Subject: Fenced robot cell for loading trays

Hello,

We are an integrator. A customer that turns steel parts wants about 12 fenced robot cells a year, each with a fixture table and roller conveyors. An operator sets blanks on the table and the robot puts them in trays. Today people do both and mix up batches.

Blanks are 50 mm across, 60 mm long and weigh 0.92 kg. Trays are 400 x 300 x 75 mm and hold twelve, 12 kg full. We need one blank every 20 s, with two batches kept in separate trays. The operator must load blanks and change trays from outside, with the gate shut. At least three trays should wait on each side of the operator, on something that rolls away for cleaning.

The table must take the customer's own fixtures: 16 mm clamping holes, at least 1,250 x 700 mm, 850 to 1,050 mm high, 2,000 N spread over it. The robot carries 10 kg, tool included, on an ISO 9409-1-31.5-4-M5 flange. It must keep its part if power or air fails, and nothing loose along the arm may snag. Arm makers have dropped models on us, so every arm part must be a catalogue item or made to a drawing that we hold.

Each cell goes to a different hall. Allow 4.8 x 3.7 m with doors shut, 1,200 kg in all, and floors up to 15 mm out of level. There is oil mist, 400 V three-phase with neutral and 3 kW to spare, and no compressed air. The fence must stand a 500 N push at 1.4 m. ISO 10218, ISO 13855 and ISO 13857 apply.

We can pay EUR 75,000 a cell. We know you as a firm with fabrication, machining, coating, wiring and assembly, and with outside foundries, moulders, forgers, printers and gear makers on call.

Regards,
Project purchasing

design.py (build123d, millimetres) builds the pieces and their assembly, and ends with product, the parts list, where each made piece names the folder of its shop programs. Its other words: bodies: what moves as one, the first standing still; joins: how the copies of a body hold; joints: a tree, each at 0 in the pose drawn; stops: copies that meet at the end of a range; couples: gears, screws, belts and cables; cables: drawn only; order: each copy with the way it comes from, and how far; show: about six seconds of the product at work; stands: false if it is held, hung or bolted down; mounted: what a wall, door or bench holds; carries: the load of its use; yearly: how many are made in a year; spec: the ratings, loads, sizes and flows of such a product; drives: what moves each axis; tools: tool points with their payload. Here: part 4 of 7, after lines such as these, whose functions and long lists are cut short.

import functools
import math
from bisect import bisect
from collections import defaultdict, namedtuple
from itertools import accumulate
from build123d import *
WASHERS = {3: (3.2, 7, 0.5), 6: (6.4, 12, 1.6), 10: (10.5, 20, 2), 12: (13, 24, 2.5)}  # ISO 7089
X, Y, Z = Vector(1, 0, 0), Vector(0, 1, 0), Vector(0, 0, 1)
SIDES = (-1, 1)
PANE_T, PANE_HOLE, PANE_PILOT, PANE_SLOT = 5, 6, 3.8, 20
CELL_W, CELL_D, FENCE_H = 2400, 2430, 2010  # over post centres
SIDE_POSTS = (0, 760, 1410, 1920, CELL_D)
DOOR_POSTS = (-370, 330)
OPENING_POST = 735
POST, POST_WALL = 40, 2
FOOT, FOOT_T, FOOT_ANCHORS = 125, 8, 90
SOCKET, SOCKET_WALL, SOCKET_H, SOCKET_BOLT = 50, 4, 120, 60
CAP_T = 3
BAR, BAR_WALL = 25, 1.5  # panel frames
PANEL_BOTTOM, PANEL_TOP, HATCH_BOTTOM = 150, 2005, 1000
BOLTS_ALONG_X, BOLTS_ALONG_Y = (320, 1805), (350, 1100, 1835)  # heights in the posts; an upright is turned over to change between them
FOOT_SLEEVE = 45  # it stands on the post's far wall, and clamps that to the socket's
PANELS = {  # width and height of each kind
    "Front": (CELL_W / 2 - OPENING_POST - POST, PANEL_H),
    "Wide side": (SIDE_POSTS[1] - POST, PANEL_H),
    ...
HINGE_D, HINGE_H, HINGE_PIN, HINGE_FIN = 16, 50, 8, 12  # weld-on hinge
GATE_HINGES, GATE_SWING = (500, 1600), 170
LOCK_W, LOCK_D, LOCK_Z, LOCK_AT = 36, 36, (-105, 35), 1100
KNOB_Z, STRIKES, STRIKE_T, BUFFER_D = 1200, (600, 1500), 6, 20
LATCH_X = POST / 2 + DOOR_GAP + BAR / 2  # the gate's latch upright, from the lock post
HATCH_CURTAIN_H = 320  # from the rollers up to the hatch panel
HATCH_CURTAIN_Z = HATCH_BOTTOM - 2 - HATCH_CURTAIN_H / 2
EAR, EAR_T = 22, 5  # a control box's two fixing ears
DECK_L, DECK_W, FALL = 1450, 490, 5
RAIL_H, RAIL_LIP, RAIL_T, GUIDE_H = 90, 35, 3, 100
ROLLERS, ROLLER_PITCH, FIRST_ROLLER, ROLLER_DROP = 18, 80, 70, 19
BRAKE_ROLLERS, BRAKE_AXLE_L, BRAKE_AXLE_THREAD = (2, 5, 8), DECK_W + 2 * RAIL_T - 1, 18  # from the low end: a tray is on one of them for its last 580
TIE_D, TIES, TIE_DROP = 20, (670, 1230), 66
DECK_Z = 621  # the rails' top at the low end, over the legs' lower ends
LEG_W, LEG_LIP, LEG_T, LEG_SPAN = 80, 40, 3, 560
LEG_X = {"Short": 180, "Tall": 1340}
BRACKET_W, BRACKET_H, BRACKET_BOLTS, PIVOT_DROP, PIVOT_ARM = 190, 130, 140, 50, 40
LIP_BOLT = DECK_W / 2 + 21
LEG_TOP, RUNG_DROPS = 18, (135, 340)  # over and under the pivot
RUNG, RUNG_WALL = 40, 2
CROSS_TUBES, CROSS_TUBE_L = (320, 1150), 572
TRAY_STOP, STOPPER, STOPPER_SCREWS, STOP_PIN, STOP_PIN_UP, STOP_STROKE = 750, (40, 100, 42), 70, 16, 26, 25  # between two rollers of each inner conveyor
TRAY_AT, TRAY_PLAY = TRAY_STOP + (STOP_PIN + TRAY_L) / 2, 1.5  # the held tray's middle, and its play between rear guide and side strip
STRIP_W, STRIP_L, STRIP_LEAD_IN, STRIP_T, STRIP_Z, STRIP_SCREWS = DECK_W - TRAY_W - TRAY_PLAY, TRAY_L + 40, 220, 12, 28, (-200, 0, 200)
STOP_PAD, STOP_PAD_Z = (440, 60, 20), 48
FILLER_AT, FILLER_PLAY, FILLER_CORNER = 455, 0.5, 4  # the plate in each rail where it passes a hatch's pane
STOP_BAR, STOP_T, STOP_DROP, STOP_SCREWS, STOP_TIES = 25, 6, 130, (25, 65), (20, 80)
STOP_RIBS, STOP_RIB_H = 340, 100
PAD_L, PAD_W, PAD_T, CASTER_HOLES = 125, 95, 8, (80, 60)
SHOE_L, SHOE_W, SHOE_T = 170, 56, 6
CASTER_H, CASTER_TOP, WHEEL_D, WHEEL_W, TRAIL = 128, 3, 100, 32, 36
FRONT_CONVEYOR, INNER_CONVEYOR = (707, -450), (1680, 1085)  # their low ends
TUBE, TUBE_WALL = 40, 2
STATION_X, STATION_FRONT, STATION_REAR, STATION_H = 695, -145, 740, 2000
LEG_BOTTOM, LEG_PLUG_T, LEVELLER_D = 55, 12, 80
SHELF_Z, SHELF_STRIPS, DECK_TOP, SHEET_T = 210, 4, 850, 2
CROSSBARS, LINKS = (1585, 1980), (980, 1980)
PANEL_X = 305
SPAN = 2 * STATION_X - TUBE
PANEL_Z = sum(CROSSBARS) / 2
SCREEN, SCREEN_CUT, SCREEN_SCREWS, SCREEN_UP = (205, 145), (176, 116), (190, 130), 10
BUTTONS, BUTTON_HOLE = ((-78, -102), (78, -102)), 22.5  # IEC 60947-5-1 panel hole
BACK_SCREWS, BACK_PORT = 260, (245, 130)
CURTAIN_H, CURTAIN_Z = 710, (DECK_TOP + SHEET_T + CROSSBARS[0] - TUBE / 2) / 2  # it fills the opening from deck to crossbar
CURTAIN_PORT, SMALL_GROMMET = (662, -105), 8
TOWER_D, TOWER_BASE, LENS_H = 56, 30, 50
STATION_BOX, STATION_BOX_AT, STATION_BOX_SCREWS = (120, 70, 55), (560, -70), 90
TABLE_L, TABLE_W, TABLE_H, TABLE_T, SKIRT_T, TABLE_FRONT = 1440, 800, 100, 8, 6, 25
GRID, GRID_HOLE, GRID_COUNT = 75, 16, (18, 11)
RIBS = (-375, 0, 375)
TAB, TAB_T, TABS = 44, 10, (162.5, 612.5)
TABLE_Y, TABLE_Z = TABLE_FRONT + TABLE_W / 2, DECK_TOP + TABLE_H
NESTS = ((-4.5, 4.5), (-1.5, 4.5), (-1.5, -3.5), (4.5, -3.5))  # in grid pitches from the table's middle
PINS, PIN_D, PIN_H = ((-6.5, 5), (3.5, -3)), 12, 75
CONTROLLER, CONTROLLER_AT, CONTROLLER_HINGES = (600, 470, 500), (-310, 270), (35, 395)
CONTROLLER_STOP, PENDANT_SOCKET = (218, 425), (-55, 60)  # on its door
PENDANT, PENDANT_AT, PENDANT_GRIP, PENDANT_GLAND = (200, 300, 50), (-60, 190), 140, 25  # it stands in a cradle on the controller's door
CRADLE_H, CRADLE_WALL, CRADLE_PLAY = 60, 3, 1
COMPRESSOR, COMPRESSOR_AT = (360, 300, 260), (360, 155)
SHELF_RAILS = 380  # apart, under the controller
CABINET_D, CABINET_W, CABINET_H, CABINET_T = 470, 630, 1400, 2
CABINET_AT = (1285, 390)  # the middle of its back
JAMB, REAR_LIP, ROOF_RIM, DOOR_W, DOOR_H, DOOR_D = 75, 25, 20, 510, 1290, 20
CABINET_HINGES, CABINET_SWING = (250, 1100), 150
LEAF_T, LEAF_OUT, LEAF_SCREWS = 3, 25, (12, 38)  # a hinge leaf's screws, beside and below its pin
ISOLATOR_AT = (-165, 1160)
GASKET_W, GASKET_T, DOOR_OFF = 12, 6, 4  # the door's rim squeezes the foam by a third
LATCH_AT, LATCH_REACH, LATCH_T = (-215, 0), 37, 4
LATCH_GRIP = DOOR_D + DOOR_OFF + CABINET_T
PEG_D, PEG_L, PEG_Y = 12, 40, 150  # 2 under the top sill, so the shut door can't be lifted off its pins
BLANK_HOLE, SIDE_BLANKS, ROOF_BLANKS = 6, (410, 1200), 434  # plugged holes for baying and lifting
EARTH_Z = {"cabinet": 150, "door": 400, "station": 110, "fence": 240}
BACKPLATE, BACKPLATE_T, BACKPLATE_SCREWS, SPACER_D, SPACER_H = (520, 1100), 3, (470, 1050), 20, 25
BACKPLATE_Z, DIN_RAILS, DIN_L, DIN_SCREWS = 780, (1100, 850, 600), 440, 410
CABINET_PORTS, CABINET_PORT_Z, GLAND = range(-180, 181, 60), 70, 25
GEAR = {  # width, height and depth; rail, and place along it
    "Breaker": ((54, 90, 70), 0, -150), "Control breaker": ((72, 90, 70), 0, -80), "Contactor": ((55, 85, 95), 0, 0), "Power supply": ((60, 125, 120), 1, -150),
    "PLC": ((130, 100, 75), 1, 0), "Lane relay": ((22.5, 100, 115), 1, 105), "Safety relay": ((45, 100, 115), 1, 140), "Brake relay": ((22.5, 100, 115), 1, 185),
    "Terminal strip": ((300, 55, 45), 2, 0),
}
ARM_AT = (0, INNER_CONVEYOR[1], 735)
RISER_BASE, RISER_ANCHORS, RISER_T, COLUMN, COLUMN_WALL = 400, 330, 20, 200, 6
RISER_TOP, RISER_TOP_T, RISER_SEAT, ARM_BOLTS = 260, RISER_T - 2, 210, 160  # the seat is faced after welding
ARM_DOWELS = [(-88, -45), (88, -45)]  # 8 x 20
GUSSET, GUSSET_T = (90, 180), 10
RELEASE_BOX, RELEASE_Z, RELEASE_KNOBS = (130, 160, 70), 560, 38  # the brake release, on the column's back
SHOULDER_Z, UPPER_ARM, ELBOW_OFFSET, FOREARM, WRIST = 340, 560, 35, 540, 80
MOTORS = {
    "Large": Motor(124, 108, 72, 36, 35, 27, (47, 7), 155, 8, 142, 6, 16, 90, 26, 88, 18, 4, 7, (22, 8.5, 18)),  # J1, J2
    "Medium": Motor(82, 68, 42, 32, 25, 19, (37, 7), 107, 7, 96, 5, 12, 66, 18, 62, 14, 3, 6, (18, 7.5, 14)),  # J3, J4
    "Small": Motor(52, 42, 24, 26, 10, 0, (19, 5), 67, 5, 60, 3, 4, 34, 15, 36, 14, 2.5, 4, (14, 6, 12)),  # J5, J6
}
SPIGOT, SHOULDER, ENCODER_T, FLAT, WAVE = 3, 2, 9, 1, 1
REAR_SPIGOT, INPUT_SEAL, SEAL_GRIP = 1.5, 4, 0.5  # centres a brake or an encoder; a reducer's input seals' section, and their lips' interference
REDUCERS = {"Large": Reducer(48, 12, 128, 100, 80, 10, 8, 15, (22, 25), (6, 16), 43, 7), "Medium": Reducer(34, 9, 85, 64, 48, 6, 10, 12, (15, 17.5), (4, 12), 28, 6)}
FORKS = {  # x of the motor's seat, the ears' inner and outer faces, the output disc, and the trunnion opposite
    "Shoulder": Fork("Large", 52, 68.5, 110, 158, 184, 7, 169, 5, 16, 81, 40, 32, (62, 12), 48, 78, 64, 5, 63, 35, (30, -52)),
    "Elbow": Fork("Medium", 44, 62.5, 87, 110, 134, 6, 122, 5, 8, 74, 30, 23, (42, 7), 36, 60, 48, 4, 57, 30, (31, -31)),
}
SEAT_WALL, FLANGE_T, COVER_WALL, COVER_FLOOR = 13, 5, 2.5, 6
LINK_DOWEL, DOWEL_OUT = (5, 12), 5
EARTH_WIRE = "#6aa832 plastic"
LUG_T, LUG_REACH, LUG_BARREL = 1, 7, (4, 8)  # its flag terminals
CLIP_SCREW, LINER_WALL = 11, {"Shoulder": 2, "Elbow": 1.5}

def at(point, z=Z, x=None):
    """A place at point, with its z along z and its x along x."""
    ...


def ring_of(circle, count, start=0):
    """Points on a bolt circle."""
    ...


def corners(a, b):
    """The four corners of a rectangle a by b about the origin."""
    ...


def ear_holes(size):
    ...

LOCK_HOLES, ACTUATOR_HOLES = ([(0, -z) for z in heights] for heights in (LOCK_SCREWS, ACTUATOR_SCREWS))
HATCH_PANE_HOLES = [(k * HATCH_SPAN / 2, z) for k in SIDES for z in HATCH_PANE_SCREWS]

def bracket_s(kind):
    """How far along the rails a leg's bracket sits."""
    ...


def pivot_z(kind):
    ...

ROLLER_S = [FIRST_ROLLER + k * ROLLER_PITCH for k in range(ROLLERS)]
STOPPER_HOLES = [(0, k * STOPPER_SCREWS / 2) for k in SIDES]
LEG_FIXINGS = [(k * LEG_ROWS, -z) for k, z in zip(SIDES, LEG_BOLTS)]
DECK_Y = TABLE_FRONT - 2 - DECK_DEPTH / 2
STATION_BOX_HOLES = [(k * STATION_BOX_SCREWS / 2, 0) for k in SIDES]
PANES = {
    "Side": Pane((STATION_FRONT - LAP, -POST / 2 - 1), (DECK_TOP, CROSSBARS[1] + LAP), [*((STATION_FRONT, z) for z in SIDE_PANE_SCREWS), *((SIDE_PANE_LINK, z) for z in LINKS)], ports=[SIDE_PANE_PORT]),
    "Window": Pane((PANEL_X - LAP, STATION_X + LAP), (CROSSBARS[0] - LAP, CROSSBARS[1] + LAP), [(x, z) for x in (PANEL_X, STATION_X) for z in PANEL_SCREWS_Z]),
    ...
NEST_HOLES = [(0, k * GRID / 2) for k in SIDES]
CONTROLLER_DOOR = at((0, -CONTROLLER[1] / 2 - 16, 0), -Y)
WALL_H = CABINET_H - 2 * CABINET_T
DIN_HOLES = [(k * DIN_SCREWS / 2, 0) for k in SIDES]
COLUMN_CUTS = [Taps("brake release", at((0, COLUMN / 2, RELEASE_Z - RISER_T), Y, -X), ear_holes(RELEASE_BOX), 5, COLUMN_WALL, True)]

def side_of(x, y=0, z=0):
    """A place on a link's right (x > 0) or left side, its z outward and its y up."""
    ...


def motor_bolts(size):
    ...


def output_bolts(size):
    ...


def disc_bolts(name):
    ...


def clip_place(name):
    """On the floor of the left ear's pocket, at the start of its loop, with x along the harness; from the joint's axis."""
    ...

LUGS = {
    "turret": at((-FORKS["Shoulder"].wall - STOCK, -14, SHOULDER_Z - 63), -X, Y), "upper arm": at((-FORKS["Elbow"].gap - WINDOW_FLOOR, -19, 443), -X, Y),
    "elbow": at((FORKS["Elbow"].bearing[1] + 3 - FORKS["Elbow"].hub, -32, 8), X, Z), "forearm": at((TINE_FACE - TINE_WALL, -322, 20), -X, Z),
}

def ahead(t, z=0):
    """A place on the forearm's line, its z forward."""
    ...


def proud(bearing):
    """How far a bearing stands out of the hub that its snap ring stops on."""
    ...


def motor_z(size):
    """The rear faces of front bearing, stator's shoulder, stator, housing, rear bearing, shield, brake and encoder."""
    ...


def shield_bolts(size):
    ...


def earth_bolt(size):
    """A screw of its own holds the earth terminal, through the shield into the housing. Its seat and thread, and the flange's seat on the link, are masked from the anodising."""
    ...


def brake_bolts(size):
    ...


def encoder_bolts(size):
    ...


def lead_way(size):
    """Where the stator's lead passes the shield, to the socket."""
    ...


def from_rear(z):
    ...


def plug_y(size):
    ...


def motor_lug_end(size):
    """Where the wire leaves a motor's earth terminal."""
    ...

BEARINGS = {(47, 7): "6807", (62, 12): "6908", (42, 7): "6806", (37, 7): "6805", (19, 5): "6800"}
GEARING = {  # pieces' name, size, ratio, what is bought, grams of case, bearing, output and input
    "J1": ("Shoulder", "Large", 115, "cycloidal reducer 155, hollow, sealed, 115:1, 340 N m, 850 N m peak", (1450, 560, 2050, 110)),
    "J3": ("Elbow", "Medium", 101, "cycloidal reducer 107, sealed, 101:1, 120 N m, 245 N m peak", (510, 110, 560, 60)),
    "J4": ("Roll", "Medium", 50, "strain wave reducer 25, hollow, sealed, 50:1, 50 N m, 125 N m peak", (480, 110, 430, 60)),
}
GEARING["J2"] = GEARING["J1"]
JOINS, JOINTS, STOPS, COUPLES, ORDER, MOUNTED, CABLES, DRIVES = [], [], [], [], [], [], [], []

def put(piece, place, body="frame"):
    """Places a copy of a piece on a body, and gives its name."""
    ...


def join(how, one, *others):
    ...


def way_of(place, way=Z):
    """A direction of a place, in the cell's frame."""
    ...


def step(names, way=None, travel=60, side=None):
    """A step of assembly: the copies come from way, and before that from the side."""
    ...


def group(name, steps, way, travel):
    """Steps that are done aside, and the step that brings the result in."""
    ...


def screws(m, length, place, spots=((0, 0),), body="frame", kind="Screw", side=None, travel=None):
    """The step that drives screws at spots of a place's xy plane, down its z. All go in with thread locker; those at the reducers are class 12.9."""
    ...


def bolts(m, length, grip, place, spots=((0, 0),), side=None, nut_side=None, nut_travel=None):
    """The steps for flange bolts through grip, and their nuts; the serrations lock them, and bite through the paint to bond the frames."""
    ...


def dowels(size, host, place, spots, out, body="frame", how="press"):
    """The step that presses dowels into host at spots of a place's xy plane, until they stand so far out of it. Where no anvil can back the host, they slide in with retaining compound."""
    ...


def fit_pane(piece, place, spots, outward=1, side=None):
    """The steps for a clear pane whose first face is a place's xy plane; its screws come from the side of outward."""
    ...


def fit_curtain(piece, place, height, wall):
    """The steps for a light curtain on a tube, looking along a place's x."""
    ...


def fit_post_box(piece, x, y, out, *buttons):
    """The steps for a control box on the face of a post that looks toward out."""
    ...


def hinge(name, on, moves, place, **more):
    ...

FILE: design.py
def cable(d, finish, *route, bend=3.3):
    """A cable along a route of (body, corner), rounded at each corner by bend diameters."""
    points = [Vector(point) for _, point in route]
    ways = [(b - a).normalized() for a, b in zip(points, points[1:])]
    reach = [0, *(bend * d * math.tan(math.radians(a.get_angle(b)) / 2) for a, b in zip(ways, ways[1:])), 0]
    room = [min(1, 0.98 * (b - a).length / max(p + q, 1e-6)) for a, b, p, q in zip(points, points[1:], reach, reach[1:])]
    through = [(route[0][0], points[0], ways[0])]
    for k in range(1, len(points) - 1):
        back = reach[k] * min(room[k - 1], room[k])
        through += [(route[k][0], points[k] - ways[k - 1] * back, ways[k - 1]), (route[k][0], points[k] + ways[k] * back, ways[k])][back < 0.5:]
    through.append((route[-1][0], points[-1], ways[-1]))
    CABLES.append({"d": d, "finish": finish, "through": [[body, list(point), list(way)] for body, point, way in through]})


EARTHS = {}


def earth(name, host, place, body="frame"):
    """A stud of its own for an earth wire, which leaves along the place's x; gives the steps."""
    stud, out = put("Earth stud", place, body), way_of(place)
    join("weld", host, stud)
    EARTHS[name] = place * at((22, 0, 5.2), X)
    return [step(stud, out, 10), step(put("Earth lug", place * Pos(0, 0, 2), body), out, 15), step(put("Nut M6", place * Pos(0, 0, 3), body), out, 15)]


def build_riser():
    foot = Pos(*ARM_AT[:2], 0)
    base, column = put("Riser base", foot), put("Riser column", foot * Pos(0, 0, RISER_T))
    top = put("Riser top", Pos(*ARM_AT) * Pos(0, 0, -RISER_TOP_T))
    gussets = [put("Riser gusset", foot * Rot(0, 0, 90 * k) * at((COLUMN / 2, GUSSET_T / 2, RISER_T), -Y)) for k in range(4)]
    join("weld", column, base, top, *gussets)  # MIG fillets, as are all the cell's welds
    join("weld", base, *gussets)
    MOUNTED.append(base)  # the floor anchors, here and at every other foot, come with the site and aren't drawn
    ORDER.extend([step(base), step(column, Z), step(gussets, Z, 200), step(top, Z), dowels((8, 20), top, Pos(*ARM_AT), ARM_DOWELS, 9),
                  *earth("riser", base, foot * at((RISER_BASE / 2 - 25, -RISER_BASE / 5, RISER_T)))])
    back = foot * Pos(0, 0, RISER_T) * COLUMN_CUTS[0].place
    ORDER.extend([step([put("Brake release", back), put("Release button", back * Pos(RELEASE_KNOBS, RELEASE_KNOBS, RELEASE_BOX[2]))], Y), screws(5, 12, back * Pos(0, 0, EAR_T), ear_holes(RELEASE_BOX))])


def weld_panel(kind, place, turned_over=False, body="frame"):
    """A framed mesh panel about place: x along it, y up, z to the outside. Gives its steps and its uprights."""
    width, height = PANELS[kind]
    ends = [place * at((k * (width - BAR) / 2, (height if turned_over else -height) / 2, 0), -Y if turned_over else Y) for k in SIDES]
    if kind == "Door":
        ends = [end * Rot(0, 0, 90) for end in ends]
    pieces = {"Hatch": ("Hatch upright", "Hatch upright"), "Door": ("Panel upright", "Latch upright")}.get(kind, ("Panel upright", "Panel upright"))
    uprights = [put(piece, end, body) for piece, end in zip(pieces, ends)]
    rails = [put(f"{kind} rail", place * at((BAR - width / 2, k * (height - BAR) / 2, 0), X), body) for k in SIDES]
    mesh = put(f"{kind} mesh", place * Pos(0, 0, BAR / 2), body)
    for upright in uprights:
        join("weld", upright, *rails)
    join("weld", mesh, *uprights, *rails)
    out = way_of(place)
    return [step(uprights[0]), step(rails, out), step(uprights[1], out), step(mesh, out)], uprights


def sleeved(grip, place, body="frame", side=None):
    """The step that pushes a sleeve down a place's z."""
    return step(put(f"Sleeve {grip}", place * Pos(0, 0, -grip), body), way_of(place), grip + 2, side)


def build_fence():
    half = CELL_W / 2
    spots = [(k * half, y) for k in SIDES for y in SIDE_POSTS] + [(k * OPENING_POST, 0) for k in SIDES] + [(x, CELL_D) for x in DOOR_POSTS]
    posts = {}
    for x, y in spots:
        play = (SOCKET - POST) / 2 - SOCKET_WALL
        at_hatch, at_lock = y in SIDE_POSTS[1:3], (x, y) == (DOOR_POSTS[0], CELL_D)
        ground = Pos(x, y, 0) * Rot(0, 0, 180 * (y == SIDE_POSTS[2]))  # a hatch's two posts face each other
        foot, socket = put("Foot plate", ground * Pos(play, 0, 0)), put("Foot socket", ground * Pos(play, 0, FOOT_T))
        post, cap = put("Hatch post" if at_hatch else "Lock post" if at_lock else "Post", ground * Pos(0, 0, FOOT_T)), put("Tube cap", Pos(x, y, FENCE_H - CAP_T))
        join("weld", foot, socket)
        join("press", post, cap)
        MOUNTED.append(foot)
        posts[x, y] = post
        head = ground * at((POST_WALL + FOOT_SLEEVE - POST / 2, 0, FOOT_T + SOCKET_BOLT), X)
        steps = [step(foot), step(socket, Z), step(post, Z, 130), sleeved(FOOT_SLEEVE, head), *bolts(8, 60, FOOT_SLEEVE + POST_WALL + SOCKET_WALL, head)]
        if (x, y) == (half, SIDE_POSTS[1]):
            steps += earth("fence", post, at((x - POST / 2, y, EARTH_Z["fence"]), -X, -Z))
        if at_hatch:
            steps += fit_curtain("Hatch emitter" if y == SIDE_POSTS[1] else "Hatch receiver", ground * Pos(0, POST / 2, HATCH_CURTAIN_Z) * Rot(0, 0, 90), HATCH_CURTAIN_H, POST_WALL)
        if at_lock:
            seats = [at((x + LATCH_X, y - POST / 2, z), Y) for z in STRIKES]
            strikes, buffers = [put("Gate strike", seat * Pos(0, 0, -STRIKE_T)) for seat in seats], [put("Gate buffer", seat) for seat in seats]
            join("weld", post, *strikes)
            steps += [step(strikes, -Y), step(buffers, Y, 15)]
        if (x, y) == (DOOR_POSTS[1], CELL_D):
            pin = put("Hinge pin", gate_hinge(GATE_HINGES[0]) * Rot(0, 0, -90))
            join("weld", post, pin)
            steps.append(step(pin, Y))
        ORDER.extend(group(f"post {len(posts)}", [*steps, step(cap, Z)], Vector(x, 0, 0).normalized() if abs(x) == OPENING_POST else Z, 150))

    middle = (PANEL_TOP + PANEL_BOTTOM) / 2
    bays = [("Front", (k * (half + OPENING_POST) / 2, 0, middle), -Y) for k in SIDES]
    bays += [("Rear left", ((DOOR_POSTS[0] - half) / 2, CELL_D, middle), Y), ("Rear right", ((DOOR_POSTS[1] + half) / 2, CELL_D, middle), Y)]
    for k in SIDES:
        for kind, a, b in zip(("Wide side", "Hatch", "Narrow side", "Narrow side"), SIDE_POSTS, SIDE_POSTS[1:]):
            bays.append((kind, (k * half, (a + b) / 2, PANEL_TOP - PANELS[kind][1] / 2), X * k))
    for n, (kind, centre, out) in enumerate(bays, 1):
        ORDER.extend(group(f"panel {n}", weld_panel(kind, at(centre, out, Z.cross(out)), abs(out.Y) > 0.5)[0], out, 60))

    def through(x, y, z, way, before, after):
        """A bolt through a post, with so much on its head's side and on its nut's."""
        grip = before + POST + after
        inward = Y * math.copysign(1, CELL_D / 2 - y) if way.X else X * -math.copysign(1, x)
        head, nut_side = at(Vector(x, y, z) + way * (POST / 2 + before), way), inward * 150 + Z * 20
        side = way * 160 - Y * 300 if abs(x) == OPENING_POST and z < DECK_TOP else nut_side
        ORDER.extend([sleeved(grip, head, side=side), *bolts(8, 20 * math.ceil((grip + 10) / 20), grip, head, side=side, nut_side=nut_side)])

    low, mid, high = BOLTS_ALONG_Y
    for k in SIDES:
        for z in BOLTS_ALONG_X:
            through(k * half, 0, z, X * k, 0, BAR)
            through(k * half, CELL_D, z, X * k, 0, BAR)
            through(DOOR_POSTS[k > 0], CELL_D, z, X * -k, 0, BAR)
            through(k * OPENING_POST, 0, z, X * -k, TUBE * (z > DECK_TOP), BAR)
        for z in (low, high):
            through(k * half, 0, z, -Y, 0, BAR)
            through(k * half, CELL_D, z, Y, 0, BAR)
            through(k * half, SIDE_POSTS[3], z, Y, BAR, BAR)
        for y, way in ((SIDE_POSTS[1], Y), (SIDE_POSTS[2], -Y)):
            through(k * half, y, low, way, 0, BAR)
            through(k * half, y, mid, way, BAR, BAR)
            through(k * half, y, high, way, BAR, BAR)
        ORDER.extend(fit_pane("Hatch pane", at((k * (half + POST / 2), INNER_CONVEYOR[1], 0), X * k, Y * k), HATCH_PANE_HOLES, side=-Z * 100))

    # The upper hinge points down, and its pin is welded on when the gate hangs, so that the gate can't be lifted off
    steps, uprights = weld_panel("Door", at((sum(DOOR_POSTS) / 2, CELL_D, middle), Y, -X), body="gate")
    barrels = [put("Hinge barrel", gate_hinge(z) * Rot(0, 0, 180) * Rot(180 * k, 0, 0), "gate") for k, z in enumerate(GATE_HINGES)]
    packers = [put("Hinge block", gate_hinge(z) * Pos(-HINGE_FIN - BAR / 2, BAR - POST / 2 - HINGE_FIN, 2 - k * (HINGE_H + 2)), "gate") for k, z in enumerate(GATE_HINGES)]
    for packer, barrel in zip(packers, barrels):
        join("weld", packer, uprights[0], barrel)
    pin = put("Hinge pin", gate_hinge(GATE_HINGES[1] + 1) * Rot(0, 0, -90) * Rot(180, 0, 0))
    join("weld", posts[DOOR_POSTS[1], CELL_D], pin)
    # Actuator and lock each have two one-way screws of their own, sunk in the tubes (ISO 14119); the knob is only a handle
    latch, post = Pos(DOOR_POSTS[0] + LATCH_X, CELL_D - BAR / 2, 0), Pos(DOOR_POSTS[0], CELL_D - POST / 2, LOCK_AT)
    actuator, lock, head = put("Gate actuator", latch * Pos(0, 0, LOCK_AT), "gate"), put("Gate lock", post), latch * at((0, BAR, KNOB_Z), Y)
    steps += [step(packers, Y), step(barrels, Y), step(actuator, -Y), screws(5, 12, latch * at((0, BAR_WALL, LOCK_AT), Y), ACTUATOR_HOLES, "gate", "One-way screw", travel=45),
              sleeved(BAR, head, "gate"), step(put("Gate knob", head, "gate"), Y, 45), step(put("Flange nut M8", latch * at((0, 0, KNOB_Z), -Y), "gate"), -Y, 20)]
    ORDER.extend([*group("gate", steps, Z, 35), step(pin, Z, 35), step(lock, -Y), screws(5, 12, post * at((0, POST_WALL, 0), Y), LOCK_HOLES, kind="One-way screw", travel=60)])
    hinge("gate", "frame", "gate", gate_hinge(0) * Rot(180, 0, 0), range=[0, GATE_SWING], holds_by=[actuator, lock])
    STOPS.extend({"joint": "gate", "at": 0, "between": [uprights[1], buffer]} for buffer in buffers)

    # A stop button outside at the gate and at each hatch, and one inside on each side of the arm
    for x, y, out in (*((k * half, SIDE_POSTS[2], X * k) for k in SIDES), (DOOR_POSTS[0], CELL_D, Y)):
        ORDER.extend(fit_post_box("Access box", x, y, out, "Access stop", "Request button", "Access reset"))
    for k in SIDES:
        ORDER.extend(fit_post_box("Inside box", k * half, SIDE_POSTS[2], X * -k, "Inside stop"))


def gate_hinge(z):
    return Pos(DOOR_POSTS[1] - POST / 2 + 5, CELL_D + POST / 2 + HINGE_FIN, z)


TRAY_STOPS = ("left tray stop", "right tray stop")


def build_conveyor(n, place, on_casters, front=0):
    """place: under the low end, level with the legs' lower ends, x toward the high end. front: the side of an inner lane that faces the table."""
    deck = place * Pos(0, 0, DECK_Z) * Rot(0, -FALL, 0)
    up, left = way_of(deck), way_of(deck, Y)
    webs = {k: deck * at((0, k * (DECK_W / 2 + RAIL_T), 0), Y * k) for k in SIDES}
    sides = {}
    for k, hand in ((-1, "Right"), (1, "Left")):
        channel = put(f"{hand} rail", deck * Pos(0, k * DECK_W / 2, 0))
        guide = put("Guide" if on_casters else f"{hand} hatch guide", deck * Pos(DECK_L / 2, k * DECK_W / 2, 0) * Rot(0, 0, 90 - 90 * k))
        join("weld", channel, guide)
        sides[k] = [step(channel), step(guide, up)]
        if not on_casters:
            filler = put("Rail filler", deck * at((FILLER_AT, k * (DECK_W / 2 + RAIL_T), -RAIL_H / 2), X, Y * k))
            join("weld", channel, filler)
            sides[k].append(step(filler, left * k))
        if k == front:
            strip = put("Side strip", deck * Pos(TRAY_AT, k * DECK_W / 2, STRIP_Z - STRIP_T / 2) * Rot(0, 0, 90 + 90 * k))
            sides[k] += [step(strip, left * -k), screws(5, 16, webs[k], [(TRAY_AT + s, -k * STRIP_Z) for s in STRIP_SCREWS])]

    posts = [put("Stop post", deck * Pos(STOP_BAR / 2, k * (DECK_W - STOP_BAR) / 2, -STOP_DROP)) for k in SIDES]
    rungs = [put("Stop tie", deck * at((STOP_BAR / 2, STOP_BAR - DECK_W / 2, -drop), Y)) for drop in STOP_TIES]
    stop = put("Stop plate", deck * at((STOP_BAR, 0, GUIDE_H / 2), X, Y))
    for post in posts:
        join("weld", post, stop, *rungs)
    ribs = [put("Stop rib", deck * at((0, (k * STOP_RIBS + STOP_T) / 2, BAR / 2 - STOP_TIES[0]), -Y)) for k in SIDES]
    for rib in ribs:
        join("weld", rib, stop, rungs[0])
    ties = [put("Tie", deck * at((s, -DECK_W / 2, -TIE_DROP), Y)) for s in TIES]
    fixings = [(s, TIE_DROP) for s in TIES] + [(STOP_BAR / 2, drop) for drop in STOP_SCREWS]
    steps = [*sides[-1], *group(f"end stop {n}", [step(posts[0]), step(rungs, left), step(posts[1], left), step(stop, way_of(deck, X)), step(ribs, up)], left, 30),
             step(ties, left, 30), screws(8, 20, webs[-1], [(s, -drop) for s, drop in fixings])]
    for k, s in enumerate(ROLLER_S, 1):
        axis, body = deck * at((s, 0, -ROLLER_DROP), Y), f"roller {n}.{k}"
        axle, roller = ("Brake axle", "Brake roller") if k in BRAKE_ROLLERS else ("Roller axle", "Roller")
        steps.append(step([put(axle, axis), put(roller, axis, body)], left, 20))
        hinge(body, "frame", body, axis)
    steps += [*group(f"left rail {n}", sides[1], left, 20), screws(8, 20, webs[1], fixings)]
    steps += [screws(8, 16, webs[k], [(ROLLER_S[j - 1], k * ROLLER_DROP) for j in BRAKE_ROLLERS], kind="Flange bolt") for k in SIDES]
    if not on_casters:
        pad = put("Stop pad", deck * at((STOP_BAR + STOP_T, 0, STOP_PAD_Z), X, Y))
        join("glue", stop, pad)
        steps.append(step(pad, way_of(deck, X), 30))

    for s in (*CROSS_TUBES, *[TRAY_STOP] * (not on_casters)):
        under, ends = deck * at((s, 0, -RAIL_H - RUNG_WALL), -Z), [(0, k * LIP_BOLT) for k in SIDES]
        cross = put("Stop bridge" if s == TRAY_STOP else "Cross tube", deck * Pos(s, 0, -RAIL_H - RUNG / 2) * Rot(0, 0, 180 * (front > 0)) * at((0, -CROSS_TUBE_L / 2, 0), Y))
        if s == TRAY_STOP:
            name, seat = TRAY_STOPS[n - 1], deck * Pos(s, -front * STRIP_W / 2, -RAIL_H)
            unit = [put("Stopper body", seat), put("Stopper pin", seat, name)]
            JOINTS.append({"name": name, "type": "slide", "on": "frame", "moves": name, "at": list(seat.position), "axis": list(-up), "range": [0, STOP_STROKE]})
            DRIVES.append({"joint": name, "by": unit, "rated": 60, "peak": 60, "speed": 150})
            steps += group(name, [step(cross), step(unit, up, 20), screws(6, 10, seat * at((0, 0, -RUNG_WALL), -Z), STOPPER_HOLES, travel=55)], -up, 130)
        else:
            steps.append(step(cross, -up, 30))
        steps += [screws(8, 16, under, ends, travel=60), *(step(put("Flange nut M8", deck * Pos(s, k * LIP_BOLT, RAIL_T - RAIL_H)), up, 13, left * 200 * k) for k in SIDES)]

    for kind, x in LEG_X.items():
        tops = [deck * Pos(bracket_s(kind), k * LEG_SPAN / 2, -RAIL_H) * Rot(0, 0, 90 - 90 * k) for k in SIDES]
        steps.append(step([put("Leg bracket", top) for top in tops], -up, 30))
        for top in tops:
            steps += bolts(8, 16, 2 * RAIL_T, top * at((0, LIP_BOLT - LEG_SPAN / 2, -RAIL_T), -Z), [(k * BRACKET_BOLTS / 2, 0) for k in SIDES])
        backs = [place * Pos(x, k * LEG_SPAN / 2, 0) * Rot(0, 0, 90 - 90 * k) for k in SIDES]
        legs = [put(f"{kind} leg", back) for back in backs]
        rungs = [put("Rung", place * at((x, LEG_T - LEG_SPAN / 2, pivot_z(kind) - drop + PIVOT_DROP), Y)) for drop in RUNG_DROPS]
        soles = [place * Pos(x, k * (LEG_SPAN - LEG_LIP) / 2, -(PAD_T if on_casters else SHOE_T)) for k in SIDES]
        feet = [put("Caster pad" if on_casters else "Leg shoe", sole) for sole in soles]
        trestle = [step(legs[0]), step(rungs, left), step(legs[1], left)]
        for leg, foot, back in zip(legs, feet, backs):
            lower = put("Lower leg", back)
            join("weld", leg, *rungs)
            join("weld", lower, foot)
            trestle += [*group(lower.lower(), [step(lower), step(foot, -Z)], way_of(back, Y), 50),
                        *bolts(8, 16, 2 * LEG_T, back * at((0, LEG_T, 0), Y), LEG_FIXINGS, nut_side=way_of(place, X) * 400, nut_travel=90)]
        steps += group(f"{kind.lower()} legs {n}", trestle, -Z, 120)
        for back in backs:
            steps += bolts(8, 16, RAIL_T + LEG_T, back * at((0, RAIL_T, pivot_z(kind)), Y), [(0, 0), (0, PIVOT_ARM)], nut_side=way_of(place, X) * (-400 if kind == "Short" else 400), nut_travel=90)
        if not on_casters:
            MOUNTED.extend(feet)
            continue
        for k, sole in enumerate(soles, 1):
            name, swivel = f"caster {n} {kind.lower()} {k}", sole * Rot(0, 0, 180 * (kind == "Tall"))
            axle = swivel * at((TRAIL, 0, WHEEL_D / 2 - CASTER_H), Y)
            parts = [put("Caster plate", sole), put("Caster fork", swivel, name), put("Caster wheel", axle, name + " wheel")]
            hinge(name, "frame", name, swivel)
            hinge(name + " wheel", name, name + " wheel", axle)
            under = sole * at((0, 0, -CASTER_TOP), -Z)
            steps += [step(parts, -Z, 30), *(screws(8, 12, under, [(x, y) for x, y in corners(*CASTER_HOLES) if y * j > 0], kind="Bolt", side=way_of(under, Y) * 60 * j - Z * 150) for j in SIDES)]
    ORDER.extend(group(f"conveyor {n}", steps, Z, 100))

def build_station():
    steps, frames = [], {}
    for k in SIDES:
        x = k * STATION_X
        front, rear = put("Front upright", Pos(x, STATION_FRONT, LEG_BOTTOM) * Rot(0, 0, 90 + 90 * k)), put("Rear leg", Pos(x, STATION_REAR, LEG_BOTTOM))
        rails = [put("Side rail", at((x, STATION_FRONT + TUBE / 2, z - TUBE / 2), Y)) for z in (SHELF_Z, DECK_TOP)]
        second = put("Fence upright", Pos(x, 0, DECK_TOP))
        links = [put("Upright link", at((x, STATION_FRONT + TUBE / 2, z), Y)) for z in LINKS]
        plugs = [put("Leg plug", Pos(x, y, LEG_BOTTOM - LEG_PLUG_T)) for y in (STATION_FRONT, STATION_REAR)]
        join("weld", front, *rails, *links, plugs[0])
        join("weld", rear, *rails, plugs[1])
        join("weld", second, rails[1], *links)
        frames[k] = front, rear, rails, second, [step(front), step(rails + links, Y), step(rear, Y), step(second, X * k), step(plugs, -Z)]
    steps += frames[-1][4]

    def cross(y, z, member):
        name = put("Rear rail" if y == STATION_REAR else "Cross rail", at((-SPAN / 2, y, z), X))
        join("weld", name, *(member(frames[k]) for k in SIDES))
        return name

    shelf_rails = [cross(STATION_FRONT, SHELF_Z - TUBE / 2, lambda f: f[0]), *(cross(CONTROLLER_AT[1] + k * SHELF_RAILS / 2, SHELF_Z - TUBE / 2, lambda f: f[2][0]) for k in SIDES),
                   cross(STATION_REAR, SHELF_Z - TUBE / 2, lambda f: f[1])]
    deck_rails = [cross(STATION_FRONT, DECK_TOP - TUBE / 2, lambda f: f[0]), cross(TABLE_FRONT, DECK_TOP - TUBE / 2, lambda f: f[2][1]), cross(STATION_REAR, DECK_TOP - TUBE / 2, lambda f: f[1])]
    bars = [cross(STATION_FRONT, z, lambda f: f[0]) for z in CROSSBARS]
    posts = [put("Panel post", Pos(k * PANEL_X, STATION_FRONT, CROSSBARS[0] + TUBE / 2)) for k in SIDES]
    panel = at((0, STATION_FRONT - TUBE / 2 + 8, PANEL_Z), -Y)
    face = put("Panel face", panel)
    for post in posts:
        join("weld", post, *bars, face)
    shelves = [put("Shelf", Pos(SPAN * ((k + 0.5) / SHELF_STRIPS - 0.5), (STATION_FRONT + STATION_REAR) / 2, SHELF_Z)) for k in range(SHELF_STRIPS)]
    for shelf in shelves:
        join("weld", shelf, *shelf_rails)
    decks = {k: put("Deck", Pos(k * SPAN / 4, DECK_Y, DECK_TOP + SHEET_T * (k < 0)) * Rot(0, 90 - 90 * k, 0)) for k in SIDES}
    for deck in decks.values():
        join("weld", deck, *deck_rails[:2])
    steps += [step(shelf_rails + deck_rails + bars, X), *group("right side frame", frames[1][4], X, 60), step(posts, -Y), step(face, -Y), step([*shelves, *decks.values()], Z)]

    steps += earth("station", frames[1][1], at((STATION_X, STATION_REAR + TUBE / 2, EARTH_Z["station"]), Y, X))
    legs = [(k * STATION_X, y) for k in SIDES for y in (STATION_FRONT, STATION_REAR)]
    for x, y in legs:
        foot = put("Levelling foot", Pos(x, y, 0))
        MOUNTED.append(foot)
        steps += group(f"leveller {len(MOUNTED)}", [step(foot), step(put("Nut M12", at((x, y, LEG_BOTTOM - LEG_PLUG_T), -Z)), Z, 55)], -Z, 45)
    for k in SIDES:
        caps = [put("Tube cap", Pos(k * STATION_X, y, STATION_H)) for y in (STATION_FRONT, 0)]
        join("press", frames[k][0], caps[0])
        join("press", frames[k][3], caps[1])
        steps.append(step(caps, Z))

    front, rear, lid = panel * Pos(0, 0, SHEET_T), panel * Rot(180, 0, 0), at((0, STATION_FRONT + TUBE / 2 + SHEET_T, PANEL_Z), Y)
    back, grommet = put("Panel back", lid * Rot(180, 0, 0)), put("Cable grommet", lid * Pos(BACK_PORT[0], -BACK_PORT[1]))
    join("press", back, grommet)
    inserts = [put("Rivet nut", lid * Pos(*spot, -SHEET_T)) for spot in corners(2 * PANEL_X, BACK_SCREWS)]
    join("crimp", posts[0], inserts[0], inserts[3])
    join("crimp", posts[1], *inserts[1:3])
    steps += [step(put("Touch panel", front * Pos(0, SCREEN_UP)), -Y), screws(4, 10, rear * Pos(0, -SCREEN_UP), corners(*SCREEN_SCREWS)),
              step(put("Stop collar", front * Pos(*BUTTONS[1])), -Y), step([put("Reset button", front * Pos(*BUTTONS[0])), put("Stop button", front * Pos(*BUTTONS[1], 1))], -Y),
              step([put("Contact block", panel * Pos(*spot)) for spot in BUTTONS], Y),
              step(inserts, Y, 15), step(back, Y), screws(4, 10, lid, corners(2 * PANEL_X, BACK_SCREWS)), step(grommet, Y, 10)]
    for k, curtain in zip(SIDES, ("Curtain emitter", "Curtain receiver")):
        box = Pos(k * STATION_BOX_AT[0], STATION_BOX_AT[1], DECK_TOP + SHEET_T)
        steps += [step([put("Button box", box), put("Red button", box * Pos(-25, 0, STATION_BOX[2])), put("Green button", box * Pos(25, 0, STATION_BOX[2]))], Z),
                  step(screws(5, 12, box * at((0, 0, -SHEET_T), -Z), STATION_BOX_HOLES)["put"], -Z, 70, -Y * 300),
                  *fit_curtain(curtain, Pos(k * SPAN / 2, STATION_FRONT, CURTAIN_Z) * Rot(0, 0, 90 + 90 * k), CURTAIN_H, TUBE_WALL)]
        grommet = put("Hose grommet", Pos(k * CURTAIN_PORT[0], CURTAIN_PORT[1], DECK_TOP + SHEET_T))
        join("press", decks[k], grommet)
        steps.append(step(grommet, Z, 10))
    tower = Pos(STATION_X, STATION_FRONT / 2, STATION_H)
    lamps = [put(f"{colour} lamp", tower * Pos(0, 0, TOWER_BASE + k * LENS_H)) for k, colour in enumerate(("Green", "Amber", "Red"))]
    steps += [step([put("Tower base", tower), *lamps], Z), screws(8, 20, tower * at((0, 0, -TUBE_WALL), -Z), travel=60)]

    controller = Pos(*CONTROLLER_AT, SHELF_Z + SHEET_T)
    door, stop = controller * CONTROLLER_DOOR * Pos(CONTROLLER_STOP[0], 0), controller * CONTROLLER_DOOR * Pos(*CONTROLLER_STOP, 3)
    units = [put("Controller", controller), put("Controller grille", door * Pos(0, 200)), put("Controller stop", stop), put("Mode switch", stop * Pos(-41, 23))]
    cradle = controller * CONTROLLER_DOOR * Pos(*PENDANT_AT, CRADLE_PLAY)
    pendant = [put("Pendant", cradle), put("Pendant stop", cradle * Pos(PENDANT[0] / 2 - 28, PENDANT[1] - 35, PENDANT[2]))]
    join("rests", pendant[0], units[0])
    compressor = put("Compressor", Pos(*COMPRESSOR_AT, SHELF_Z + SHEET_T))
    join("rests", units[0], *shelves[:2])
    join("rests", compressor, *shelves[2:])
    steps += [step(units, -Y, 700), step(compressor, -Y, 500), step(pendant, Z, CRADLE_H + 5, -Y * 300)]

    under = Pos(0, TABLE_Y, TABLE_Z - TABLE_T)
    web = (TABLE_T - TABLE_H) / 2
    top = put("Table top", under)
    skirts = [put("Table skirt", under * at((0, k * TABLE_W / 2, web), Y * -k)) for k in SIDES]
    ribs = [put("Table rib", under * at((x - SKIRT_T / 2, 0, web), X)) for x in (SKIRT_T / 2 - TABLE_L / 2, *RIBS, TABLE_L / 2 - SKIRT_T / 2)]
    tabs = [put("Table tab", Pos(k * STATION_X, y, DECK_TOP)) for k in SIDES for y in TABS]
    join("weld", top, *skirts, *ribs)
    for skirt in skirts:
        join("weld", skirt, *ribs)
    join("weld", ribs[0], *tabs[:2])
    join("weld", ribs[-1], *tabs[2:])
    table = [step(top), step(ribs, -Z), step(skirts, -Z, 100), step(tabs, -Z)]
    for i, j in NESTS:
        nest = Pos(i * GRID, TABLE_Y + j * GRID, TABLE_Z)
        table += [step(put("Nest", nest), Z), step([put("Fitted bolt", nest * at((*spot, -TABLE_T), -Z)) for spot in NEST_HOLES], -Z, 35)]
    for i, j in PINS:
        pin = Pos(i * GRID, TABLE_Y + j * GRID, TABLE_Z)
        below = pin * at((0, 0, -TABLE_T), -Z)
        table += [step(put("Locating pin", pin), Z), step(put("Washer M12", below), -Z, 30), step(put("Nut M12", below * Pos(0, 0, WASHERS[12][2])), -Z, 30)]
    steps += [*group("table", table, Z, 60), screws(8, 12, at((0, 0, DECK_TOP - TUBE_WALL), -Z), [(k * STATION_X, -y) for k in SIDES for y in TABS], travel=60)]
    for k in SIDES:
        flank = at((k * (STATION_X + TUBE / 2) - PANE_T * (k < 0), 0, 0), X, Y)
        window = at(((k - 1) * (STATION_X + PANEL_X) / 2, STATION_FRONT - TUBE / 2, 0), -Y)
        for kind, place, outward in (("Side", flank, k), ("Shelf side", flank, k), ("Window", window, 1)):
            steps += fit_pane(f"{kind} pane", place, PANES[kind].screws, outward)
    steps += fit_pane("Shelf rear pane", at((0, STATION_REAR + TUBE / 2 + PANE_T, 0), -Y), PANES["Shelf rear"].screws, -1)
    ORDER.extend(group("station", steps, -Y, 300))


CABINET = Pos(*CABINET_AT, 0)
BACKPLATE_FACE = CABINET * at((CABINET_T + SPACER_H + BACKPLATE_T, 0, 0), X, Y)


def gear_at(name, k=0):
    size, row, along = GEAR[name]
    return BACKPLATE_FACE * Pos(along + k * (size[0] + 15), DIN_RAILS[row])


def build_cabinet():
    middle = CABINET * Pos(0, 0, CABINET_H / 2)
    floor, roof = put("Cabinet floor", CABINET * Pos(CABINET_D / 2, 0, 0)), put("Cabinet roof", CABINET * Pos(CABINET_D / 2, 0, CABINET_H - ROOF_RIM))
    sides = [put(piece, middle * Pos(0, k * CABINET_W / 2, 0) * Rot(90 + 90 * k, 0, 0)) for k, piece in zip(SIDES, ("Cabinet side", "Cabinet hinge side"))]
    back = put("Cabinet back", middle * at((0, 0, 0), X, Y))
    sills = [put("Cabinet sill", middle * at((CABINET_D - CABINET_T, 0, k * (WALL_H - JAMB) / 2), X, Y)) for k in SIDES]
    spacers = [put("Backplate spacer", CABINET * at((CABINET_T, 0, BACKPLATE_Z), X, Y) * Pos(*spot)) for spot in corners(*BACKPLATE_SCREWS)]
    axis = CABINET * Pos(CABINET_D + HINGE_FIN, DOOR_W / 2 + HINGE_FIN, 0)
    pins = [put("Hinge leaf", axis * Pos(0, 0, z) * Rot(0, 0, 180)) for z in CABINET_HINGES]
    jamb, leaf_screws = axis * at((-HINGE_FIN, LEAF_OUT, 0), X, Y), [(0, z - drop) for z in CABINET_HINGES for drop in LEAF_SCREWS]
    leaf_nuts = [put("Rivet nut", jamb * Pos(*spot)) for spot in leaf_screws]
    for side in sides:
        join("weld", side, floor, roof, back, *sills)
    join("weld", back, floor, roof, *spacers)
    join("crimp", sides[1], *leaf_nuts)
    MOUNTED.append(floor)
    steps = [step(floor), step(sides, Z), *group("cabinet back", [step(back), step(spacers, X)], -X, 60), step(sills, X), step(roof, Z)]

    backplate, fixings = put("Backplate", BACKPLATE_FACE * Pos(0, BACKPLATE_Z, -BACKPLATE_T)), [(x, z) for x, _ in DIN_HOLES for z in DIN_RAILS]
    inserts = [put("Rivet nut", BACKPLATE_FACE * Pos(*spot)) for spot in fixings]
    join("crimp", backplate, *inserts)
    rails = [put("DIN rail", BACKPLATE_FACE * Pos(0, z)) for z in DIN_RAILS]
    gear = [step(backplate), step(inserts, X, 15), step(rails, X), screws(4, 8, BACKPLATE_FACE * Pos(0, 0, 1), fixings)]
    for name, k in [*((name, 0) for name in GEAR), ("Contactor", 1)]:
        unit = put(name, gear_at(name, k))
        join("snap", unit, rails[GEAR[name][1]])
        gear.append(step(unit, X, 20))
    # The backplate is wider than the door's opening, and goes in turned edgeways once the shell is welded and coated; here it goes in before the roof
    steps[-2:-2] = [*group("backplate", gear, Z, 1250), screws(8, 16, BACKPLATE_FACE * Pos(0, BACKPLATE_Z), corners(*BACKPLATE_SCREWS))]
    steps += earth("cabinet", back, CABINET * at((CABINET_T, CABINET_W / 3, EARTH_Z["cabinet"]), X, -Y))

    ports = [CABINET * at((0, y, CABINET_PORT_Z), -X) for y in CABINET_PORTS]
    steps += [step([put("Cable gland", port) for port in ports], -X, 15), step([put("Gland nut", port * Rot(180, 0, 0) * Pos(0, 0, CABINET_T)) for port in ports], X, 20, Z * 100 + X * 600)]

    holes = [(roof, CABINET * Pos(CABINET_D / 2, k * ROOF_BLANKS / 2, CABINET_H)) for k in SIDES]
    holes += [(side, middle * at((CABINET_D / 2, k * CABINET_W / 2, 0), Y * k) * Pos(*spot)) for k, side in zip(SIDES, sides) for spot in corners(*SIDE_BLANKS)]
    for wall, hole in holes:
        plug = put("Blanking plug", hole)
        join("press", wall, plug)
        steps.append(step(plug, way_of(hole), 10))

    gasket = put("Door gasket", middle * at((CABINET_D, 0, 0), X, Y))
    join("glue", gasket, *sides, *sills)
    steps += [step(leaf_nuts, X, 15), step(gasket, X, 30)]
    leaf = middle * at((CABINET_D + DOOR_OFF, 0, 0), X, Y)
    latch, tongue = leaf * Pos(*LATCH_AT, DOOR_D), leaf * Pos(*LATCH_AT, DOOR_D - LATCH_GRIP)
    cam, under = put("Latch cam", tongue, "cabinet latch"), tongue * at((0, 0, -LATCH_T), -Z)
    locking = [step([put("Latch housing", latch, "cabinet door"), put("Latch spindle", latch, "cabinet latch")], X, 40), step(put("Latch nut", latch * Pos(0, 0, -CABINET_T), "cabinet door"), -X, 40),
               step(cam, -X, 20), step(put("Washer M6", under, "cabinet latch"), -X, 10), screws(6, 10, under * Pos(0, 0, WASHERS[6][2]), body="cabinet latch")]
    switch = leaf * Pos(ISOLATOR_AT[0], ISOLATOR_AT[1] - CABINET_H / 2, DOOR_D)
    door = put("Cabinet door", leaf, "cabinet door")
    barrels = [put("Leaf barrel", axis * Pos(0, 0, z) * Rot(0, 0, -90), "cabinet door") for z in CABINET_HINGES]
    peg = put("Door peg", leaf * Pos(PEG_Y, WALL_H / 2 - JAMB - 2 - PEG_D / 2, DOOR_D - CABINET_T - PEG_L), "cabinet door")
    join("weld", door, *barrels, peg)
    steps += group("cabinet door", [step(door), step(barrels, Y), step(peg, -X), step(put("Isolator handle", switch, "cabinet door"), X),
                                    step(put("Isolator", switch * Pos(0, 0, -CABINET_T), "cabinet door"), -X), *locking,
                                    *earth("door", door, leaf * at((DOOR_W / 3, EARTH_Z["door"] - CABINET_H / 2, DOOR_D - CABINET_T), -Z, -Y), "cabinet door")], Z, 35)
    steps[-1:] = [step("@cabinet door", Y, 15, X * 150), step(pins, -Z, 35), screws(4, 10, jamb * Pos(0, 0, LEAF_T), leaf_screws)]  # the cam is hooked behind the jamb
    hinge("cabinet door", "frame", "cabinet door", axis, range=[0, CABINET_SWING], after={"cabinet latch": 90}, holds_by=[cam, sides[0]])
    hinge("cabinet latch", "cabinet door", "cabinet latch", latch, range=[0, 90], holds_by=[cam, sides[0]])
    STOPS.append({"joint": "cabinet door", "at": 0, "between": [door, gasket]})
    ORDER.extend(group("cabinet", steps, X, 100))


ARM = Pos(*ARM_AT)
SHOULDER_AT = ARM * Pos(0, 0, SHOULDER_Z)
ELBOW_AT = SHOULDER_AT * Pos(0, 0, UPPER_ARM)
FOREARM_AT = ELBOW_AT * Pos(0, 0, ELBOW_OFFSET)
WRIST_AT = FOREARM_AT * ahead(FOREARM)
MOTOR_AT, MOTOR_PARTS = {}, {}


def fit_bearing(size, place, seat, seat_body, shaft, shaft_body, fits):
    """A ball bearing; fits: how its outer ring is held in seat and its inner ring on shaft, or None for a ring that slides."""
    outer, inner = put(f"Outer ring {BEARINGS[size]}", place, seat_body), put(f"Inner ring {BEARINGS[size]}", place, shaft_body)
    for how, holder, race in zip(fits, (seat, shaft), (outer, inner)):
        if how:
            join(how, holder, race)
    return [outer, inner]


def build_motor(axis, size, place, on):
    """Builds a motor aside, and gives the step that does it."""
    k, z, rotor = MOTORS[size], motor_z(size), f"{axis} rotor"
    housing, stator, shield, brake, plug, encoder = (put(f"{size} {part}", place, on) for part in ("motor housing", "stator", "end shield", "brake", "motor plug", "encoder"))
    shaft, magnets, brake_disc, code_disc = (put(f"{size} {part}", place, rotor) for part in ("motor shaft", "rotor", "brake disc", "code disc"))
    front = fit_bearing(k.bearing, place * Pos(0, 0, z.front), housing, on, shaft, rotor, ("glue", "press"))
    rear = fit_bearing(k.bearing, place * Pos(0, 0, z.bearing), shield, on, shaft, rotor, (None, "press"))
    spring = put(f"{size} wave spring", place * Pos(0, 0, z.bearing - WAVE), on)
    join("glue", housing, stator)
    join("glue", shield, plug)
    join("glue", shaft, magnets, code_disc)
    hinge(rotor, on, rotor, place)
    MOTOR_AT[axis], MOTOR_PARTS[axis] = place, (stator, magnets, shaft)
    back = -way_of(place)
    lead = [(place * Pos(*lead_way(size), low)).position for low in (z.stator_end, z.shield)]
    cable(k.lead - 1, "black rubber", *((on, point) for point in lead))  # the phases and the core's earth lead in one sleeve, to the socket
    spot, pin = Vector(*earth_bolt(size)[0]), Vector(k.plug[0] / 2, plug_y(size))
    lug = place * from_rear(z.shield) * at(spot, Z, pin - spot)
    end = motor_lug_end(size)
    cable(0.4 * k.screw, EARTH_WIRE, *((on, (lug * Pos(x, 0, end.Z)).position) for x in (end.X, (pin - spot).length)))  # from the socket's earth pin
    return {"group": f"{axis} motor", "steps": [
        step(housing), step(front, back, 60), step([stator, magnets], back, 60), step(shaft, back, 100), step(rear, back, 45), step(spring, back, 45), step(shield, back, 45),
        screws(k.screw, {4: 16, 3: 12, 2.5: 10}[k.screw], place * from_rear(z.shield), shield_bolts(size), on), step(put(f"{size} motor lug", lug, on), back, 10),
        screws(k.screw, {4: 16, 3: 14, 2.5: 10}[k.screw], lug * Pos(0, 0, LUG_T / 2), body=on), step([brake, brake_disc], back, 35),
        screws(k.screw, 20 if size == "Large" else 16, place * from_rear(z.brake + k.screw + 0.5), brake_bolts(size), on), step(plug, back, 25),
        step([encoder, code_disc], back, 15), screws(k.screw, 14, place * from_rear(z.rear), encoder_bolts(size), on)]}


def build_drive(axis, seat, on, output_on):
    """A motor and its reducer on one circle of screws; gives their steps and the output's face."""
    name, size, ratio, _, _ = GEARING[axis]
    k, r, out = MOTORS[size], REDUCERS[size], way_of(seat)
    place = seat * Pos(0, 0, k.flange_t)
    motor = build_motor(axis, size, place * Rot(0, 0, SOCKET_TURN[axis]), on)
    fixed = [put(f"{name} {part}", place, on) for part in ("reducer case", "main bearing", "lip seal")]
    output, hub = put(f"{name} reducer output", place, output_on), put(f"{name} reducer input", MOTOR_AT[axis], f"{axis} rotor")
    COUPLES.append({"follows": f"{axis} rotor", "drive": axis, "ratio": ratio * GEAR_HAND[axis], "between": [hub, output], "unit": True})
    seals = [put(f"{name} input seal", place * from_rear(INPUT_SEAL + 0.5 - SPIGOT), on), put(f"{name} input seal", place * Pos(0, 0, k.nose - INPUT_SEAL), output_on)]
    join("glue", hub, MOTOR_PARTS[axis][2])  # retaining compound over the whole seat takes the play out of the flat, and seals it
    face = place * Pos(0, 0, r.height)
    return [motor, step(f"@{axis} motor", out, 160), step([*fixed, *seals, output, hub], out, 80), screws(k.m, 5 * k.m, place * Pos(0, 0, r.flange_t), motor_bolts(size), on),
            dowels(r.dowel, output, face, [(r.dowel_r, 0)], r.dowel_out, output_on, "glue")], face


SOCKET_TURN = {"J1": -45, "J2": -45, "J3": 180, "J4": 0, "J5": -90, "J6": 90}  # each motor's socket faces the slack in its cable
GEAR_HAND = {"J1": -1, "J2": 1, "J3": 1, "J4": -1}  # a rotor turns against its output flange, and with a case that turns


LUG_AT = {link: origin * LUGS[link] for link, origin in zip(LUGS, (ARM, SHOULDER_AT, ELBOW_AT, FOREARM_AT))}


def fit_lug(link):
    """The steps for a link's earth terminal, which comes in through a bore and is pushed to its place."""
    place = LUG_AT[link]
    path = [way_of(place) * 8, way_of(place, X) * -10 * (link == "forearm") + way_of(place) * 2, way_of(place) * 110]
    return [{"put": [put("Link lug", place, link)], "path": [list(move) for move in path]}, screws(4, 8, place * Pos(0, 0, LUG_T), body=link, travel=120)]


def build_fork(name, axis, centre, ears, hub, on, moves, ears_in):
    """Joins a link's hub, which carries the drive, to the two ears of the link before it."""
    f = FORKS[name]
    r = REDUCERS[f.size]
    left = centre * side_of(-f.wall)
    trunnion = put(f"{name} trunnion", left, on)
    bearing = fit_bearing(f.bearing, centre * side_of(-f.hub) * Pos(0, 0, proud(f.bearing) - f.bearing[1]), hub, moves, trunnion, on, ("press", None))
    drive, face = build_drive(axis, centre * side_of(f.seat), moves, on)
    top, mouth, clip = face * Pos(0, 0, SHOULDER + f.disc_t), left * Pos(0, 0, FLANGE_T), centre * clip_place(name)
    liner = put(f"{name} liner", mouth, on)
    join("press", trunnion, liner)
    return [*group(f"{axis} hub", [step(hub), step(bearing, -X, 30)], Z, ears_in), step(trunnion, -X, 70), screws(f.pin_m, 3 * f.pin_m + (1 if name == "Shoulder" else 4), mouth, ring_of(f.pin_circle, 4), on),
            step(liner, -X, 70), step(put(f"{name} clip", clip, on), -X, 40), screws(4, 10, clip * Pos(0, 0, 2), [(CLIP_SCREW, 0)], on), *fit_lug(on), *(fit_lug(moves) if name == "Elbow" else []),
            *drive, dowels(LINK_DOWEL, ears, face * Pos(0, 0, SHOULDER), [(f.circle / 2, 0)], DOWEL_OUT, on), step(put(f"{name} disc", face, on), X, 20),
            screws(r.m, 25 if name == "Shoulder" else 20, top, output_bolts(f.size), on, "Washer screw"), screws(f.m, 16, top, disc_bolts(name), on)]


def fit_board(piece, place, holes, on):
    out = way_of(place)
    return [step([put("Board spacer", place * Pos(*spot), on) for spot in holes], out, 10), step(put(piece, place * Pos(0, 0, 5), on), out, 10), screws(3, 5, place * Pos(0, 0, 6.6), holes, on)]


def fit_cover(piece, place, spots, on):
    return [step(put(piece, place, on), way_of(place), 30), screws(4, 12, place * Pos(0, 0, COVER_FLOOR), spots, on)]
